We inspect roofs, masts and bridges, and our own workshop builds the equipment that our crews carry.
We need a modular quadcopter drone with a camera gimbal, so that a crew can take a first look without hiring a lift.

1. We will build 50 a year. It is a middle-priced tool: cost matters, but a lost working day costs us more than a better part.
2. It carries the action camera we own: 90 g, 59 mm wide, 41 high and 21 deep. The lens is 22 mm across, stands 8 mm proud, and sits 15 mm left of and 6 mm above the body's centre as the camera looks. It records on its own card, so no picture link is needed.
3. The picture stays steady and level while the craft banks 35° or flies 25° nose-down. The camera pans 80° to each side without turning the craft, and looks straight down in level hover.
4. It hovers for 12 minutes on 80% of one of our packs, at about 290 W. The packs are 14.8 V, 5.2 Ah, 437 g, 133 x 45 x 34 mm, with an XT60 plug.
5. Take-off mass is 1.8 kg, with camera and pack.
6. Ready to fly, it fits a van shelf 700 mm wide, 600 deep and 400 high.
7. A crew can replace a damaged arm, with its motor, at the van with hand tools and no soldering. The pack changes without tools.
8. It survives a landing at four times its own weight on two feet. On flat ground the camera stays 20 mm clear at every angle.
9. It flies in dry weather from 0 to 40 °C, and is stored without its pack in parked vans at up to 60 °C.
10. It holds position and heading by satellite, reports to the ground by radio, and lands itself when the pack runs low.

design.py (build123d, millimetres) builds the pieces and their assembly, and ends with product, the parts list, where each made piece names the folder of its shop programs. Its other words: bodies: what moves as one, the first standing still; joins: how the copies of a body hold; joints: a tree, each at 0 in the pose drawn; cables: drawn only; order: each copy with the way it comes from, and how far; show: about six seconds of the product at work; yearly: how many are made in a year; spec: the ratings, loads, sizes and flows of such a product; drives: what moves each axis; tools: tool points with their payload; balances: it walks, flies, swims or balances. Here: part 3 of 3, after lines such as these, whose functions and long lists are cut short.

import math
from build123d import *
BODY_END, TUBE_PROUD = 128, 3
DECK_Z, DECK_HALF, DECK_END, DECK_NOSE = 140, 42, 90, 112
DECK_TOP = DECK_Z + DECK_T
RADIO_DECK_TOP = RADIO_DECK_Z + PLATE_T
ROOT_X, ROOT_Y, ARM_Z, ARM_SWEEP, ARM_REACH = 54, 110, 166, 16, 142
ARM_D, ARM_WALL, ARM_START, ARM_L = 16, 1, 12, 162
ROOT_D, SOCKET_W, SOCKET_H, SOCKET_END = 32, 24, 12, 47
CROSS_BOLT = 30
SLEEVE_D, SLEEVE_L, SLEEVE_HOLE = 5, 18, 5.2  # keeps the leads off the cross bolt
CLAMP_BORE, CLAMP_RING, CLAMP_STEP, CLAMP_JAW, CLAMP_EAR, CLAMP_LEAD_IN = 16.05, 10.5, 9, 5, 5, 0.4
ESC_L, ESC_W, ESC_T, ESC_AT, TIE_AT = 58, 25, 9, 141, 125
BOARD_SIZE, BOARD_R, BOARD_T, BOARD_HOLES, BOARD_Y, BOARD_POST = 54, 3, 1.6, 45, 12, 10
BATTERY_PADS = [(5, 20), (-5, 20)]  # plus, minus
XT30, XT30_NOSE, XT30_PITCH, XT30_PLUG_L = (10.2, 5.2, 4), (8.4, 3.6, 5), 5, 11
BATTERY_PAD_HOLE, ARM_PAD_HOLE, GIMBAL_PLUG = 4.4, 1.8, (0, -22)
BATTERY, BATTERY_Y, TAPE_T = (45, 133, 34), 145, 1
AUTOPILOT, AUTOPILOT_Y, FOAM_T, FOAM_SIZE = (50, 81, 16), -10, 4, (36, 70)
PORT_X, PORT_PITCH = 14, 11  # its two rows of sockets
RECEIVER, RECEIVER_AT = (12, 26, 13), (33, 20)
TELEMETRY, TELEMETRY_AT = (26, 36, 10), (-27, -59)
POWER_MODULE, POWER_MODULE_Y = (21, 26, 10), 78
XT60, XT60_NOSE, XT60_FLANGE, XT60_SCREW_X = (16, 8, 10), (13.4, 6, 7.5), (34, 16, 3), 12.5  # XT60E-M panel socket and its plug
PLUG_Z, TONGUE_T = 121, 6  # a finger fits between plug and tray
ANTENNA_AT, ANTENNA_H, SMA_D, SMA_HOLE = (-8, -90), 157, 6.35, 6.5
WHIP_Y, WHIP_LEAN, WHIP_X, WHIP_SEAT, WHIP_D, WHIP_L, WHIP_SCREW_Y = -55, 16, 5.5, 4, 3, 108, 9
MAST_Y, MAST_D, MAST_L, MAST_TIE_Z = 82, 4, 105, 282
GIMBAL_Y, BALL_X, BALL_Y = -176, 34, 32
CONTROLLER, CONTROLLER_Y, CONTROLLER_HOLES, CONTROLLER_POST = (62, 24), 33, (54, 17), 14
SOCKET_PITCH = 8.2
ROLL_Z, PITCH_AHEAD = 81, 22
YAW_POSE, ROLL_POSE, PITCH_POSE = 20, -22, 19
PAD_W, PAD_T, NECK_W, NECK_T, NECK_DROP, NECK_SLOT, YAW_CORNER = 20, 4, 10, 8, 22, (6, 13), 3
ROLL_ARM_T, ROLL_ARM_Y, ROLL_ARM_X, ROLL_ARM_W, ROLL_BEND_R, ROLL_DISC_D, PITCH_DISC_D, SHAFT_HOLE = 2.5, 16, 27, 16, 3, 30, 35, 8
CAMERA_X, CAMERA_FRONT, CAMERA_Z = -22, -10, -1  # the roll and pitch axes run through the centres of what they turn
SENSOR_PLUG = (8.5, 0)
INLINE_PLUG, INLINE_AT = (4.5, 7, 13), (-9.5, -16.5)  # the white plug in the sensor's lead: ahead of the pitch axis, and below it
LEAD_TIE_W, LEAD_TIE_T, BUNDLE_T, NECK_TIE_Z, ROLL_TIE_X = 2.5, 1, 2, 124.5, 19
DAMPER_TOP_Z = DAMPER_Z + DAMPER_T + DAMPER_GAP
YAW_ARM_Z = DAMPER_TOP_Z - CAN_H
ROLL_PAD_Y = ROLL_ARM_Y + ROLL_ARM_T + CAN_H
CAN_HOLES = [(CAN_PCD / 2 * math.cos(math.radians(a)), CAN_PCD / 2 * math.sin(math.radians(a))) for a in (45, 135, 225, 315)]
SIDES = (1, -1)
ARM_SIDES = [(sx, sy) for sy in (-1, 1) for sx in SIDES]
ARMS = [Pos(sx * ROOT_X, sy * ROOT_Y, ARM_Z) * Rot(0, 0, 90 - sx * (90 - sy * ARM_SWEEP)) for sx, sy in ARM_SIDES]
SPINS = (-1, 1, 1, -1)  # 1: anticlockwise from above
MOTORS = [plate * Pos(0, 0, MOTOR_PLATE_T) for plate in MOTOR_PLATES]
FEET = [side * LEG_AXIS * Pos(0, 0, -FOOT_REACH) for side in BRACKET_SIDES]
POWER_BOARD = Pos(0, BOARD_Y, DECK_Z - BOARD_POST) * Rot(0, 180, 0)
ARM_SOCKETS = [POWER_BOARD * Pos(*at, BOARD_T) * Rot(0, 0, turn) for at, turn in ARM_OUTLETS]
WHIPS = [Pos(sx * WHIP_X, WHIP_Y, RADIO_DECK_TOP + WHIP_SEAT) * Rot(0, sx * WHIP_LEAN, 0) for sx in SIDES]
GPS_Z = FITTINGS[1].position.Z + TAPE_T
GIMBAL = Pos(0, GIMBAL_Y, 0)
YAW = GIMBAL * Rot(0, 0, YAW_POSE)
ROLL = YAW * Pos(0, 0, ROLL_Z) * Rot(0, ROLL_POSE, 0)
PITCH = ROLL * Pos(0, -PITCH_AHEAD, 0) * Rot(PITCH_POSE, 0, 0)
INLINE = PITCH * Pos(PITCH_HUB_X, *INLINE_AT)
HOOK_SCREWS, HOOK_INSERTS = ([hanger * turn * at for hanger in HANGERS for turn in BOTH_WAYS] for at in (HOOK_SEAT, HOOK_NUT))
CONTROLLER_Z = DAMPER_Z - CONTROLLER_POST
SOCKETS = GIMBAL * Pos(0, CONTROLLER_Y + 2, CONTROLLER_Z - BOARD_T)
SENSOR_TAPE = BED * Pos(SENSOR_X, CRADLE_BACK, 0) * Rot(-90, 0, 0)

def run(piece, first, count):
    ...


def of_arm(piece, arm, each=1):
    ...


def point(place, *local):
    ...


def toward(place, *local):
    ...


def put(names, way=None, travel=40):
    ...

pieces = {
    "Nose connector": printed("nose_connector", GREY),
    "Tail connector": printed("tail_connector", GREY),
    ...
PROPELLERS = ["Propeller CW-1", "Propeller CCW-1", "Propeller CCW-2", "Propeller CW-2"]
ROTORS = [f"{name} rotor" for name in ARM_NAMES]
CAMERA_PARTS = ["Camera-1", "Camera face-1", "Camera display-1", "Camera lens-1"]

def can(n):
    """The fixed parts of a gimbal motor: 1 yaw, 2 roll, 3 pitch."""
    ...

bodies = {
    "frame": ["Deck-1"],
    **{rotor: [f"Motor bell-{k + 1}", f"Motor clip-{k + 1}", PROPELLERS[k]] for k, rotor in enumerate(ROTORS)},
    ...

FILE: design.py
joins = [
    *[[f"Body tube-{n}", end, "clamp"] for n in (1, 2) for end in ("Nose connector-1", "Tail connector-1", "Leg bracket-1", "Leg bracket-2")],
    *[[f"Rail-{n}", end, "clamp"] for n in (1, 2) for end in ("Nose holder-1", "Tail holder-1", "Mast saddle-1", "Hanger-1", "Hanger-2")],
    *[[f"Root insert-{n}", "Nose connector-1" if n < 5 else "Tail connector-1", "press"] for n in range(1, 9)],
    *[join for n in range(1, 5) for join in (
        [f"Deck insert-{n}", f"Leg bracket-{(n + 1) // 2}", "press"], [f"Leg-{n}", f"Leg bracket-{(n + 1) // 2}", "glue"], [f"Foot-{n}", f"Leg-{n}", "press"],
        [f"Arm socket-{n}", "Power board-1", "solder"], [f"Arm plug-{n}", f"Arm socket-{n}", "press"],
        [f"Arm tube-{n}", f"Tube clamp-{2 * n - 1}", "clamp"], [f"Arm tube-{n}", f"Tube clamp-{2 * n}", "clamp"],
        [f"Cable tie-{n}", f"Arm tube-{n}", "tie"], [f"Cable tie-{n}", f"Speed controller-{n}", "tie"],
        [f"Hanger insert-{n}", f"Hanger-{(n + 1) // 2}", "press"], [f"Hook insert-{n}", f"Hanger-{(n + 1) // 2}", "press"],
        [f"Damper ball-{n}", "Upper damper plate-1", "snap"], [f"Damper ball-{n}", "Lower damper plate-1", "snap"])],
    *[join for n in (1, 2) for join in (
        [f"Battery strap-{n}", "Battery-1", "tie"], [f"Battery strap-{n}", "Deck-1", "tie"],
        [f"Whip antenna-{n}", "Whip holder-1", "glue"], [f"Hood insert-{n}", "Lens hood-1", "press"], [f"Tongue insert-{n}", "Tail connector-1", "press"])],
    # Power module, receiver and telemetry radio stick on thin double-sided tape, which is not drawn
    *[[name, "Deck-1", "glue"] for name in ("Power module-1", "Autopilot foam-1", "Radio receiver-1", "Battery pad-1")],
    ["Battery plug-1", "Battery socket-1", "press"],
    ["Camera display-1", "Camera face-1", "glue"], ["Camera lens-1", "Camera face-1", "glue"],  # fixed by the camera's maker
    ["Flight controller-1", "Autopilot foam-1", "glue"], ["Telemetry radio-1", "Radio deck-1", "glue"],
    ["GPS tape-1", "Mast fitting-2", "glue"], ["GPS receiver-1", "GPS tape-1", "glue"], ["Mast tie-1", "Mast-1", "tie"],
    ["Yaw arm tie-1", "Yaw arm-1", "tie"], ["Roll arm tie-1", "Roll arm-1", "tie"],
    ["Camera pad-1", "Cradle-1", "glue"], ["Inline plug-1", "Cradle-1", "glue"], ["Sensor tape-1", "Cradle-1", "glue"], ["Sensor board-1", "Sensor tape-1", "glue"],
]

joints = [
    *[{"name": rotor, "type": "hinge", "on": "frame", "moves": rotor, "at": point(motor, 0, 0, 0), "axis": [0, 0, 1]} for rotor, motor in zip(ROTORS, MOTORS)],
    {"name": "yaw", "type": "hinge", "on": "frame", "moves": "yaw link", "at": point(YAW, 0, 0, YAW_ARM_Z), "axis": [0, 0, 1], "range": [-90 - YAW_POSE, 90 - YAW_POSE]},
    {"name": "roll", "type": "hinge", "on": "yaw link", "moves": "roll link", "at": point(ROLL, 0, ROLL_PAD_Y, 0), "axis": toward(ROLL, 0, 1, 0), "range": [-45 - ROLL_POSE, 45 - ROLL_POSE]},
    {"name": "pitch", "type": "hinge", "on": "roll link", "moves": "camera", "at": point(PITCH, ROLL_ARM_X, 0, 0), "axis": toward(PITCH, 1, 0, 0), "range": [-40 - PITCH_POSE, 90 - PITCH_POSE]},
]

# Rotors: 0.0104 N m an ampere, 10 A lasting and 15 A at peak, 9,000 rpm under load. Gimbal: 0.106 N m an ampere, 0.4 A lasting and 0.8 A at peak.
drives = [
    *[{"joint": rotor, "by": [f"Motor stator-{k + 1}", f"Motor bell-{k + 1}"], "rated": 0.1, "peak": 0.155, "speed": 54000} for k, rotor in enumerate(ROTORS)],
    *[{"joint": joint, "by": [f"Gimbal motor stator-{k + 1}", bell], "rated": 0.04, "peak": 0.08, "speed": 180}
      for k, (joint, bell) in enumerate((("yaw", "Gimbal motor bell-1"), ("roll", "Gimbal motor bell-2"), ("pitch", "Pitch motor bell-1")))],
]

ABOVE, BELOW, AHEAD, BEHIND = (0, 0, 1), (0, 0, -1), (0, -1, 0), (0, 1, 0)


def leg_steps(k):
    steps = [put(f"Leg bracket-{k + 1}"), put(of_arm("Deck insert", k, 2) + of_arm("Bracket nut", k, 2), ABOVE, 15),
             put(of_arm("Frame washer", k + 2, 2), BELOW, 10), put(of_arm("Bracket screw", k, 2), BELOW, 20)]
    return {"group": f"legs {k + 1}", "steps": steps + [put(of_arm(piece, n), toward(FEET[n], 0, 0, -1)) for n in (2 * k, 2 * k + 1) for piece in ("Leg", "Foot")]}


def connector_steps(k, end, *more):
    return {"group": end.lower(), "steps": [
        put(f"{end} connector-1"), put(run("Root insert", 4 * k + 1, 4) + of_arm("Connector nut", k, 2), ABOVE, 25),
        put(of_arm("Frame washer", k, 2), BELOW, 10), put(of_arm("Connector screw", k, 2), BELOW), *more]}


def bridge_steps(k, name, nuts, inward, *more):
    """Its screws are started at once, and keep the nuts in their slots."""
    return {"group": name.lower(), "steps": [
        put(f"{name}-1"), put(run("Rail nut", 2 * k + 1, nuts), inward, 20), put(of_arm("Rail washer", k, 2), ABOVE, 10), put(of_arm("Rail screw", k, 2), ABOVE), *more]}


def hanger_steps(k):
    hooks = [put(of_arm(piece, n), toward(places[n], 0, 0, 1), 15) for piece, places in (("Hook insert", HOOK_INSERTS), ("Hook screw", HOOK_SCREWS)) for n in (2 * k, 2 * k + 1)]
    return {"group": f"hanger {k + 1}", "steps": [put(f"Hanger-{k + 1}"), put(of_arm("Hanger insert", k, 2), BELOW, 15), put(of_arm("Hanger post", k, 2), BELOW, 15), *hooks]}


def arm_steps(k):
    lower, upper = of_arm("Socket half", k, 2)
    motor = [name for piece in ("Motor base", "Motor stator", "Motor windings", "Motor bell", "Motor clip") for name in of_arm(piece, k)] + of_arm("Motor bearing", k, 2)
    return [
        {"group": f"motor {k + 1}", "steps": [put(of_arm("Motor plate", k)), put(motor, ABOVE), put(of_arm("Motor washer", k, 4), BELOW, 10), put(of_arm("Motor screw", k, 4), BELOW, 15)]},
        {"group": f"arm {k + 1}", "steps": [
            put(lower), put(of_arm("Arm tube", k), ABOVE), put(of_arm("Bolt sleeve", k), ABOVE), put(upper, ABOVE), put(of_arm("Socket washer", k), ABOVE, 10), put(of_arm("Socket bolt", k), ABOVE),
            put(of_arm("Socket washer", k + 6), BELOW, 15), put(of_arm("Socket nut", k), BELOW, 15),
            put(of_arm("Tube clamp", k, 2), toward(ARMS[k], 1, 0, 0), 80), put(f"@motor {k + 1}", ABOVE), put(of_arm("Clamp screw", k, 2) + of_arm("Plate screw", k, 2), ABOVE),
            put(of_arm("Speed controller", k), BELOW), {"put": of_arm("Cable tie", k), "in_place": "tied"}]}]


ROLL_FRONT, PITCH_OUT, PITCH_IN = toward(ROLL, 0, -1, 0), toward(PITCH, 1, 0, 0), toward(PITCH, -1, 0, 0)
LENS_FRONT, LENS_BACK, UNDER_CAMERA = toward(PITCH, 0, -1, 0), toward(PITCH, 0, 1, 0), toward(PITCH, 0, 0, -1)
order = [
    leg_steps(0), leg_steps(1), connector_steps(0, "Nose"), connector_steps(1, "Tail", put(run("Tongue insert", 1, 2), AHEAD, 15)),
    {"group": "board", "steps": [put("Power board-1"), put(run("Arm socket", 1, 4), BELOW, 15)]},  # the power module and battery socket are soldered to it here, on the bench
    {"group": "deck", "steps": [
        put("Deck-1"), put(run("Board post", 1, 4), BELOW), put(run("Board screw", 1, 4), ABOVE), put("@board", BELOW), put(run("Board screw", 5, 4), BELOW),
        put(run("Deck post", 1, 4), ABOVE), put(run("Post screw", 1, 4), BELOW), put("Power module-1", BELOW)]},
    {"group": "radio deck", "steps": [
        put("Radio deck-1"), put("Whip holder-1", ABOVE), put(run("Whip screw", 1, 2), ABOVE), put(run("Whip nut", 1, 2), BELOW),
        put(["Antenna-1", "Telemetry radio-1"], ABOVE), put("Antenna nut-1", BELOW)]},
    *[step for k in range(4) for step in arm_steps(k)],
    bridge_steps(0, "Nose holder", 2, BEHIND), bridge_steps(1, "Tail holder", 2, AHEAD),
    bridge_steps(2, "Mast saddle", 4, BEHIND, put("Mast fitting-1", ABOVE), put(run("Mast screw", 1, 2), ABOVE)),
    {"group": "top frame", "steps": [put(run("Rail", 1, 2)), put("@mast saddle", BEHIND, 70), put("@tail holder", BEHIND, 50), put("@nose holder", AHEAD, 140)]},
    hanger_steps(0), hanger_steps(1),
    {"group": "hood", "steps": [put("Lens hood-1"), put(run("Hood insert", 1, 2), LENS_BACK, 15)]},
    {"group": "cradle", "steps": [
        put("Cradle-1"), put("Pitch hub-1", PITCH_OUT, 15), put(run("Hub screw", 1, 2), PITCH_IN, 50), put("Sensor tape-1", LENS_BACK), put("Sensor board-1", LENS_BACK),
        put("Inline plug-1", PITCH_OUT, 15), put("Camera pad-1", LENS_FRONT), put(CAMERA_PARTS, LENS_FRONT), put("@hood", LENS_FRONT), put(run("Hood screw", 1, 2), LENS_BACK)]},
    {"group": "lower plate", "steps": [put("Lower damper plate-1"), put(run("Controller post", 1, 4), BELOW), put(run("Controller screw", 1, 4), ABOVE)]},
    {"group": "gimbal", "steps": [
        put("Upper damper plate-1"), put([*can(1), "Gimbal motor bell-1"], BELOW), put(run("Gimbal screw", 1, 4), ABOVE), put(run("Yaw stop", 1, 2), BELOW), put(run("Stop screw", 1, 2), ABOVE),
        put(run("Damper ball", 1, 4), BELOW, 25), put("@lower plate", BELOW),
        put(["@hanger 1", "@hanger 2"], ABOVE), put(run("Hanger screw", 1, 4), BELOW), put(["Gimbal controller-1", "Gimbal sockets-1"], BELOW), put(run("Controller screw", 5, 4), BELOW),
        put("Yaw arm-1", BELOW), put(run("Yaw arm screw", 1, 4), BELOW, 12), put([*can(2), "Gimbal motor bell-2"], ROLL_FRONT), put(run("Yaw arm screw", 5, 4), toward(ROLL, 0, 1, 0), 15),
        put("Roll arm-1", ROLL_FRONT), put(run("Gimbal screw", 5, 4), ROLL_FRONT, 15), put([*can(3), "Pitch motor bell-1"], PITCH_OUT), put(run("Gimbal screw", 9, 4), PITCH_IN, 15),
        put("@cradle", PITCH_IN, 20), put("Cradle set screw-1", UNDER_CAMERA, 40), {"put": ["Yaw arm tie-1", "Roll arm tie-1"], "in_place": "tied"}]},
    put(run("Body tube", 1, 2)), put("@legs 1", AHEAD, 90), put("@legs 2", BEHIND, 70), put("@nose", AHEAD, 50), put("@tail", BEHIND, 50),
    put("@deck", ABOVE, 50), put(run("Deck screw", 1, 4), ABOVE, 15), put("Battery socket-1", BELOW), put(run("Tongue screw", 1, 2), BEHIND, 15),
    put(["Autopilot foam-1", "Radio receiver-1", "Battery pad-1"], ABOVE, 50), put("Flight controller-1", ABOVE, 50), put("@radio deck", ABOVE), put(run("Post screw", 5, 4), ABOVE, 15),
    put([f"@arm {n}" for n in range(1, 5)], ABOVE), put(run("Arm plug", 1, 4), BELOW, 15), put(run("Socket washer", 5, 2), ABOVE, 10), put(run("Socket bolt", 5, 2), ABOVE),
    put("@top frame", ABOVE, 180), put(run("Root washer", 1, 6), ABOVE, 30), put(run("Root bolt", 1, 6), ABOVE, 50),
    *[put(f"Whip antenna-{k + 1}", toward(whip, 0, 0, 1), 50) for k, whip in enumerate(WHIPS)],
    put("Mast-1", ABOVE), put("Mast fitting-2", ABOVE), put(run("Mast set screw", 1, 2), BEHIND, 15),
    put("GPS tape-1", ABOVE), put("GPS receiver-1", ABOVE), {"put": ["Mast tie-1"], "in_place": "tied"},
    put("@gimbal", AHEAD, 100), put("Battery-1", BEHIND, 150), {"put": run("Battery strap", 1, 2), "in_place": "tied"},
    put(PROPELLERS, ABOVE), put("Battery plug-1", BEHIND, 20),
]


RED, ORANGE, YELLOW, GREEN, DARK = (f"{colour} rubber" for colour in ("#d8281c", "#f08a24", "#e6cf2e", "#17a35c", "#121214"))


def stops(body, place, *points):
    """Points of a lead on one body: x, y, z, and after them a heading where it matters."""
    return [(body, Vector(point(place, *p[:3])), Vector(toward(place, *p[3:])) if p[3:] else None) for p in points]


def on_frame(*points):
    return stops("frame", Pos(), *points)


def lead(d, finish, way):
    through = []
    for k, (body, at, heading) in enumerate(way):
        if heading is None:  # along the arc through its neighbours
            before, after = at - way[k - 1][1], way[k + 1][1] - at
            heading = before / before.length ** 2 + after / after.length ** 2
        through.append([body, list(at), list(heading.normalized())])
    return {"d": d, "finish": finish, "through": through}


def bend(centre, first, second, angles):
    """Points and headings on a circle that runs from one radius toward the other."""
    turns = [(math.cos(math.radians(angle)), math.sin(math.radians(angle))) for angle in angles]
    return [(*(centre + first * cos + second * sin), *(second * cos - first * sin)) for cos, sin in turns]


def port(sx, row):
    """The floor of a socket on the flight controller; the rows count from its middle, aft."""
    return Vector(sx * PORT_X, AUTOPILOT_Y + row * PORT_PITCH, DECK_TOP + FOAM_T + AUTOPILOT[2] - 3)


def into_port(at, way=1):
    """A quarter circle from behind (1) or ahead (-1), down into a socket."""
    return bend(at + Vector(0, 10 * way, 0), Vector(0, 0, 10), Vector(0, -10 * way, 0), (0, 45, 90))


def arm_leads(k):
    sx, sy = ARM_SIDES[k]

    def body(*points):  # given for the left side
        return on_frame(*[(sx * p[0], *p[1:3], *((sx * p[3], *p[4:]) if p[3:] else ())) for p in points])

    def arm(*points):  # along the arm, toward the nose, up
        return stops("frame", ARMS[k], *[(p[0], -sx * p[1], p[2], *((p[3], -sx * p[4], p[5]) if p[3:] else ())) for p in points])

    def inside(v, w):
        return arm((-ROOT_D / 2, v, w, 1, 0, 0), (CROSS_BOLT, v, w, 1, 0, 0), (tip, v, w, 1, 0, 0))

    def round_tip(v, w, end_v, end_w):  # a half circle out of the tube's end
        start, end = Vector(tip, v, w), Vector(tip, end_v, end_w)
        return arm(*bend((start + end) / 2, (start - end) / 2, Vector((start - end).length / 2, 0, 0), range(45, 181, 45)))

    tip, outer, inner, low = ARM_START + ARM_L, ESC_AT + ESC_L / 2, ESC_AT - ESC_L / 2, -CLAMP_RING - ESC_T / 2
    plus, minus = (stops("frame", ARM_SOCKETS[k], (pole * XT30_PITCH / 2, 0, XT30[2] + XT30_PLUG_L, 0, 0, 1)) for pole in SIDES)
    rail, aside = AUTOPILOT_Y + AUTOPILOT[1] / 2 - 3, SLEEVE_D / 2 + 1.7
    if sy < 0:
        plus += body((20, -9, 104, -0.2, -1, 0), (14, -36, 114), (12, -56, 125), (11, -78, 128), (11, -96, 141), (22, -105, 161))
        minus += body((21, -8, 101, -0.2, -1, 0), (13, -34, 111), (8, -56, 123), (7, -75, 127), (7, -91, 141), (20, -98, 161))
        signal = body((14, rail, 154, 0, 1, 0), (14.5, rail + 7.5, 155), (23, rail + 11, 158.5), (31, rail + 1, 161), (29, -40, 164), (25, -80, 167), (26, -99, 168))
    else:
        plus += body((24, 34, 103.5, 0.3, 1, 0), (29, 52, 112), (30, 59, 141), (29, 73, 159), (27.5, 90, 164))
        minus += body((21, 32, 100.5, 0, 1, 0), (23, 55, 110), (25, 65, 141), (25.5, 78, 155), (25.5, 96, 162), (29, 105, 165))
        signal = body((8, rail, 154, 0, 1, 0), (12, rail + 16, 158), (26, 60, 165), (30, 76, 168), (28.5, 92, 168))
    phases = [
        (RED, arm((inner, 8, low, -1, 0, 0), (inner - 6, 14.5, -13.5), (inner, 22, -8.5), (ARM_REACH - 19, 14.5, -1.5), (ARM_REACH - 22, 8, 11), (ARM_REACH - 19, 6, 16), (ARM_REACH - 13, 4, 17, 1, 0, 0))),
        (YELLOW, arm((inner, -2, low, -1, 0, 0), (inner - 11, -12, -16), (inner - 1, -23, -11), (ARM_REACH - 24.5, -17, 1), (ARM_REACH - 23, -4, 11), (ARM_REACH - 19.5, -1, 16), (ARM_REACH - 13.5, 0, 17, 1, 0, 0))),
        (DARK, arm((inner, -8, low, -1, 0, 0), (inner - 6, -14, -13), (inner, -22, -8.5), (ARM_REACH - 19, -14, -1), (ARM_REACH - 22.5, -8.5, 9), (ARM_REACH - 19, -6, 16), (ARM_REACH - 13, -4, 17, 1, 0, 0)))]
    return [
        lead(2.6, RED, plus + inside(aside, -1) + round_tip(aside, -1, 9, -17.5) + arm((outer - 1, 9, -17.5, -1, 0, 0))),
        lead(2.6, DARK, minus + inside(-aside, -1) + round_tip(-aside, -1, -9, -17.5) + arm((outer - 1, -9, -17.5, -1, 0, 0))),
        lead(1.8, ORANGE, signal + inside(aside, 2.4) + round_tip(aside, 2.4, 14, -13) + arm((outer - 14, 14.5, -10), (TIE_AT + 12, 13.8, -13), (TIE_AT + 5, 12.5, -15, -1, -0.3, 0))),
        *[lead(1.8, colour, way) for colour, way in phases]]

def main_leads(sx, colour):
    """12 AWG, from the battery through plug, socket and power module to the power board."""
    x, back, module = sx * 3.6, BATTERY_Y + BATTERY[1] / 2, DECK_Z - POWER_MODULE[2] / 2
    board, top = point(POWER_BOARD, *BATTERY_PADS[sx > 0], BOARD_T), DECK_TOP + 21
    loop = (top - PLUG_Z) / 2
    return [
        lead(3.8, colour, on_frame(*bend(Vector(x, back, top - loop), Vector(0, 0, loop), Vector(0, loop, 0), range(0, 181, 45)), (x, BODY_END + XT60_FLANGE[2] + XT60[2], PLUG_Z, 0, -1, 0))),
        lead(3.8, colour, on_frame((x, BODY_END - XT60[2], PLUG_Z, 0, -1, 0), (x, 104.5, 128, 0, -1, 1), (x, POWER_MODULE_Y + POWER_MODULE[1] / 2, module, 0, -1, 0))),
        lead(3.8, colour, on_frame((x, POWER_MODULE_Y - POWER_MODULE[1] / 2, module, 0, -1, 0), (board[0], board[1] + 14, module), (*board[:2], DECK_Z - BOARD_POST, 0, -0.8, -0.6)))]


def gimbal_leads():
    def yaw_loop(socket, y):  # hangs slack from a socket to the tie on the neck
        turn = Vector(neck + 7, y, NECK_TIE_Z + 1)
        return (stops("frame", SOCKETS, (SOCKET_PITCH * socket, 0, -6, 0, 0, -1), (SOCKET_PITCH * socket / 2 + 14, -4 - y / 2, -21))
                + yaw_link((34 - socket, 12 + y, 116), *bend(turn, Vector(7, 0, 0), Vector(0, 0, 7), (45, 90, 135, 180)), (neck, y, NECK_TIE_Z - 3, 0, 0, -1)))

    def roll_loop(z):  # bows from the neck to the roll axis, and runs between the screw heads to the tie on the roll arm
        face, head = ROLL_ARM_Y - BUNDLE_T / 2, CAN_HOLES[0][0]
        return (yaw_link((neck + 0.5, z + 2, 113), (z + 2, z + 9, 106), (z - 6, face - 0.5, 97))
                + roll_link(*bend(Vector(head, face, head), Vector(z - head, 0, 0), Vector(0, 0, z - head), (0, 45, 90)), (ROLL_TIE_X + 1, face, z, 1, 0, 0)))

    neck, middle, end = (NECK_W + BUNDLE_T) / 2, INLINE_PLUG[0] / 2, INLINE_PLUG[2] / 2
    yaw_link, roll_link = (lambda *p: stops("yaw link", YAW, *p)), (lambda *p: stops("roll link", ROLL, *p))
    supply = [lead(d, colour, on_frame((*point(POWER_BOARD, GIMBAL_PLUG[0] + step, GIMBAL_PLUG[1], BOARD_T), 0, 0, -1), (step, -24, 114), (step, -66, 126), (step, -92, 141), (8 + step, -112, 160), (27 + step, -127, 173),
                                       (40 + step, -131, 186 - step), (51 - step, -134, 180 - step), (56 - step, -136, 163), (47, -138, 143 + step), (CONTROLLER[0] / 2, GIMBAL_Y + CONTROLLER_Y + step, CONTROLLER_Z - 0.8, -1, 0, 0)))
              for d, colour, step in ((2.2, RED, -1.25), (1.8, DARK, 1.25))]
    return [
        *supply,
        lead(2.2, GREEN, on_frame((0, AUTOPILOT_Y - AUTOPILOT[1] / 2, 154, 0, -1, 0), (3, -80, 157), (-3, -104, 165), (-14, -120, 176), (-8, -131, 191), (6, -129, 190), (20, -126, 179), (30, -126, 168), (21, -124, 152),
                                  (9, GIMBAL_Y + CONTROLLER_Y + CONTROLLER[1] / 2 - 2, CONTROLLER_Z, -0.3, -0.6, -0.7))),
        lead(1.8, ORANGE, on_frame((6, AUTOPILOT_Y - AUTOPILOT[1] / 2, 154, 0, -1, 0), (7, -82, 157), (14, -110, 166), (29, -129.5, 175), (43, -135, 182), (50, -138, 172), (50, -139, 156), (43, -140, 144),
                                   (CONTROLLER[0] / 2, GIMBAL_Y + CONTROLLER_Y + 4, CONTROLLER_Z - 0.8, -1, 0, 0))),
        lead(1.4, DARK, stops("frame", GIMBAL, (-5, CONTROLLER_Y - 11, CONTROLLER_Z, 0, 0, 1), (-5, 18.5, 152, 0, -0.3, 1), (-4.5, 13.8, DAMPER_TOP_Z - 3, 0.3, -0.9, 0.5))),
        lead(1.4, DARK, yaw_loop(-1, 3) + yaw_link((neck, 9, 113), (neck + 1, 28, 104), (7, ROLL_PAD_Y - 2.5, ROLL_Z + 12.7, -0.2, 0.4, -0.9))),
        lead(1.4, DARK, yaw_loop(0, 1.4) + roll_loop(1.9) + roll_link((25.5, 10, 3.5), (25, 2, 9), (29, -5, 14), (ROLL_ARM_X + ROLL_ARM_T + 2.5, 10.2 - PITCH_AHEAD, 10.2, 0.2, -0.7, -0.7))),
        lead(1.6, ORANGE, yaw_loop(1, -0.4) + roll_loop(0.1) + roll_link((25.5, 10.5, 0.5), (22, -2, 5), (20.5, -17, 17), (20, -30, 14))
             + stops("camera", INLINE, (5.5, -4, 16), (middle, 0, end, -0.3, 0.3, -1))),
        lead(1.6, ORANGE, stops("camera", INLINE, *bend(Vector(middle, 5.5, -end), Vector(0, -5.5, 0), Vector(0, 0, -5.5), (0, 45, 90)), (middle, 19, -3))
             + stops("camera", SENSOR_TAPE * Pos(0, 0, TAPE_T), (SENSOR_PLUG[0] + 11, 4, 1.5), (SENSOR_PLUG[0] + 3.5, 0, 2.5, -1, 0, 0)))]


# Supply rails, and what hangs on them:
#   14.8 V, 60 A at peak: battery, XT60 plug (the only isolator; the pilot disarms by radio), power module, 12 AWG pair, power board.
#     The pack has no protection board: the flight controller reads its volts through the power module, and lands at 14 V.
#     Each rotor: an XT30 plug, a 16 AWG silicone pair through its arm, 15 A, to a 30 A speed controller; three phase leads to the motor; an orange pulse lead from the flight controller.
#     No fuse lies before a rotor, as one that opened would drop the craft.
#   12 V, 2 A: a 3 A fuse, the power board's converter, red and black loop, gimbal controller; a three-core lead to each gimbal motor; a four-core lead (3.3 V, I2C) through an inline plug to the sensor board;
#     the green and the orange lead bring the tilt and pan commands from the flight controller. At power-up the controller finds the middle of the pan from the yaw stops.
#   The camera has no lead: it runs on its own cell and records on its card, and comes out by the hood's two screws.
#   5.3 V, 2.25 A: the power module's regulator, six-core lead with volts and amperes, flight controller; from there a lead each to GPS receiver, radio receiver and telemetry radio.
# A lead of several cores is mostly drawn as one cable, and small plugs are left off
cables = [
    *[cable for k in range(4) for cable in arm_leads(k)],
    *main_leads(-1, RED), *main_leads(1, DARK),
    *gimbal_leads(),
    lead(2.8, RED, on_frame((-8.5, POWER_MODULE_Y - POWER_MODULE[1] / 2, 136, 0, -1, 0), (-8.5, 54, 135.5, 0, -1, 0), (-7, 43, 147, 0.1, -0.2, 1), (-7, 37, 164), *into_port(port(-1, 2)))),
    *[lead(1.3, colour, on_frame((RECEIVER_AT[0] + step, RECEIVER_AT[1] + 8 - step, DECK_TOP + RECEIVER[2], 0, 0, 1), (26 + step, 31 - step, 168), *into_port(port(1, 2) + Vector(step, 0, 0))))
      for colour, step in ((DARK, -1.4), (RED, 0), (ORANGE, 1.4))],
    lead(2.8, DARK, on_frame((TELEMETRY_AT[0] + 7, TELEMETRY_AT[1] + TELEMETRY[1] / 2, RADIO_DECK_TOP + 5, 0, 1, 0), *into_port(port(-1, 0), -1))),
    lead(1.8, DARK, on_frame((TELEMETRY_AT[0] + 7, TELEMETRY_AT[1] - TELEMETRY[1] / 2, RADIO_DECK_TOP + 5, 0, -1, 0), (-21, -89.5, 180.5), (-22.5, -94, 171.5),
                             *bend(Vector(ANTENNA_AT[0] - 7, ANTENNA_AT[1], RADIO_DECK_TOP - 12), Vector(-7, 0, 0), Vector(0, 0, -7), range(0, 181, 45)), (*ANTENNA_AT, RADIO_DECK_TOP - 9, 0, 0, 1))),
    *[lead(1.1, DARK, stops("frame", whip, (0, 0, 0, 0, 0, -1), (0, 0, -7, 0, 0, -1)) + on_frame((9, WHIP_Y + 4, 165 + sx), (25, -38, 166 + sx), (31, -14, 155 + sx), (RECEIVER_AT[0] - 3, RECEIVER_AT[1] - RECEIVER[1] / 2, 150 + sx, 0, 1, 0)))
      for sx, whip in zip(SIDES, WHIPS)],
    lead(2.8, ORANGE, on_frame((23, MAST_Y - 6, GPS_Z, 0, 0, -1), (14, MAST_Y - 3, 299, -1, 0.3, -0.7), (3.5, MAST_Y, MAST_TIE_Z, 0, 0, -1), (4, MAST_Y - 4, 232), (4, MAST_Y - 18, 206), (-8, 36, 182),
                               *into_port(port(-1, 1) + Vector(-3, 0, 0)))),
]


def flying(turns, **gimbal):
    return {**{rotor: 360 * turns * spin for rotor, spin in zip(ROTORS, SPINS)}, **gimbal}


product = {
    "name": "Modular quadcopter drone with camera gimbal",
    "yearly": 50,
    "pieces": pieces,
    "bodies": bodies,
    "joins": joins,
    "joints": joints,
    "drives": drives,
    "tools": [{"on": "Cradle-1", "at": point(PITCH, CAMERA_X, 0, 0), "payload_kg": 0.09}],
    "balances": True,
    "cables": cables,
    "order": order,
    "show": [
        {"move": flying(2, yaw=-YAW_POSE, roll=-ROLL_POSE, pitch=-PITCH_POSE), "seconds": 1.5, "steady": True},
        {"move": flying(5, yaw=-80, roll=40, pitch=-40), "seconds": 1.5, "steady": True},
        {"move": flying(8, yaw=50, roll=-ROLL_POSE, pitch=90 - PITCH_POSE), "seconds": 1.5, "steady": True},
        {"move": flying(11, yaw=0, roll=0, pitch=0), "seconds": 1.5, "steady": True},
    ],
    "spec": {"grams": 1800,
             "volts": 14.8, "watts": 290, "run_hours": 0.2},  # estimates for hovering, on 80% of the pack
}
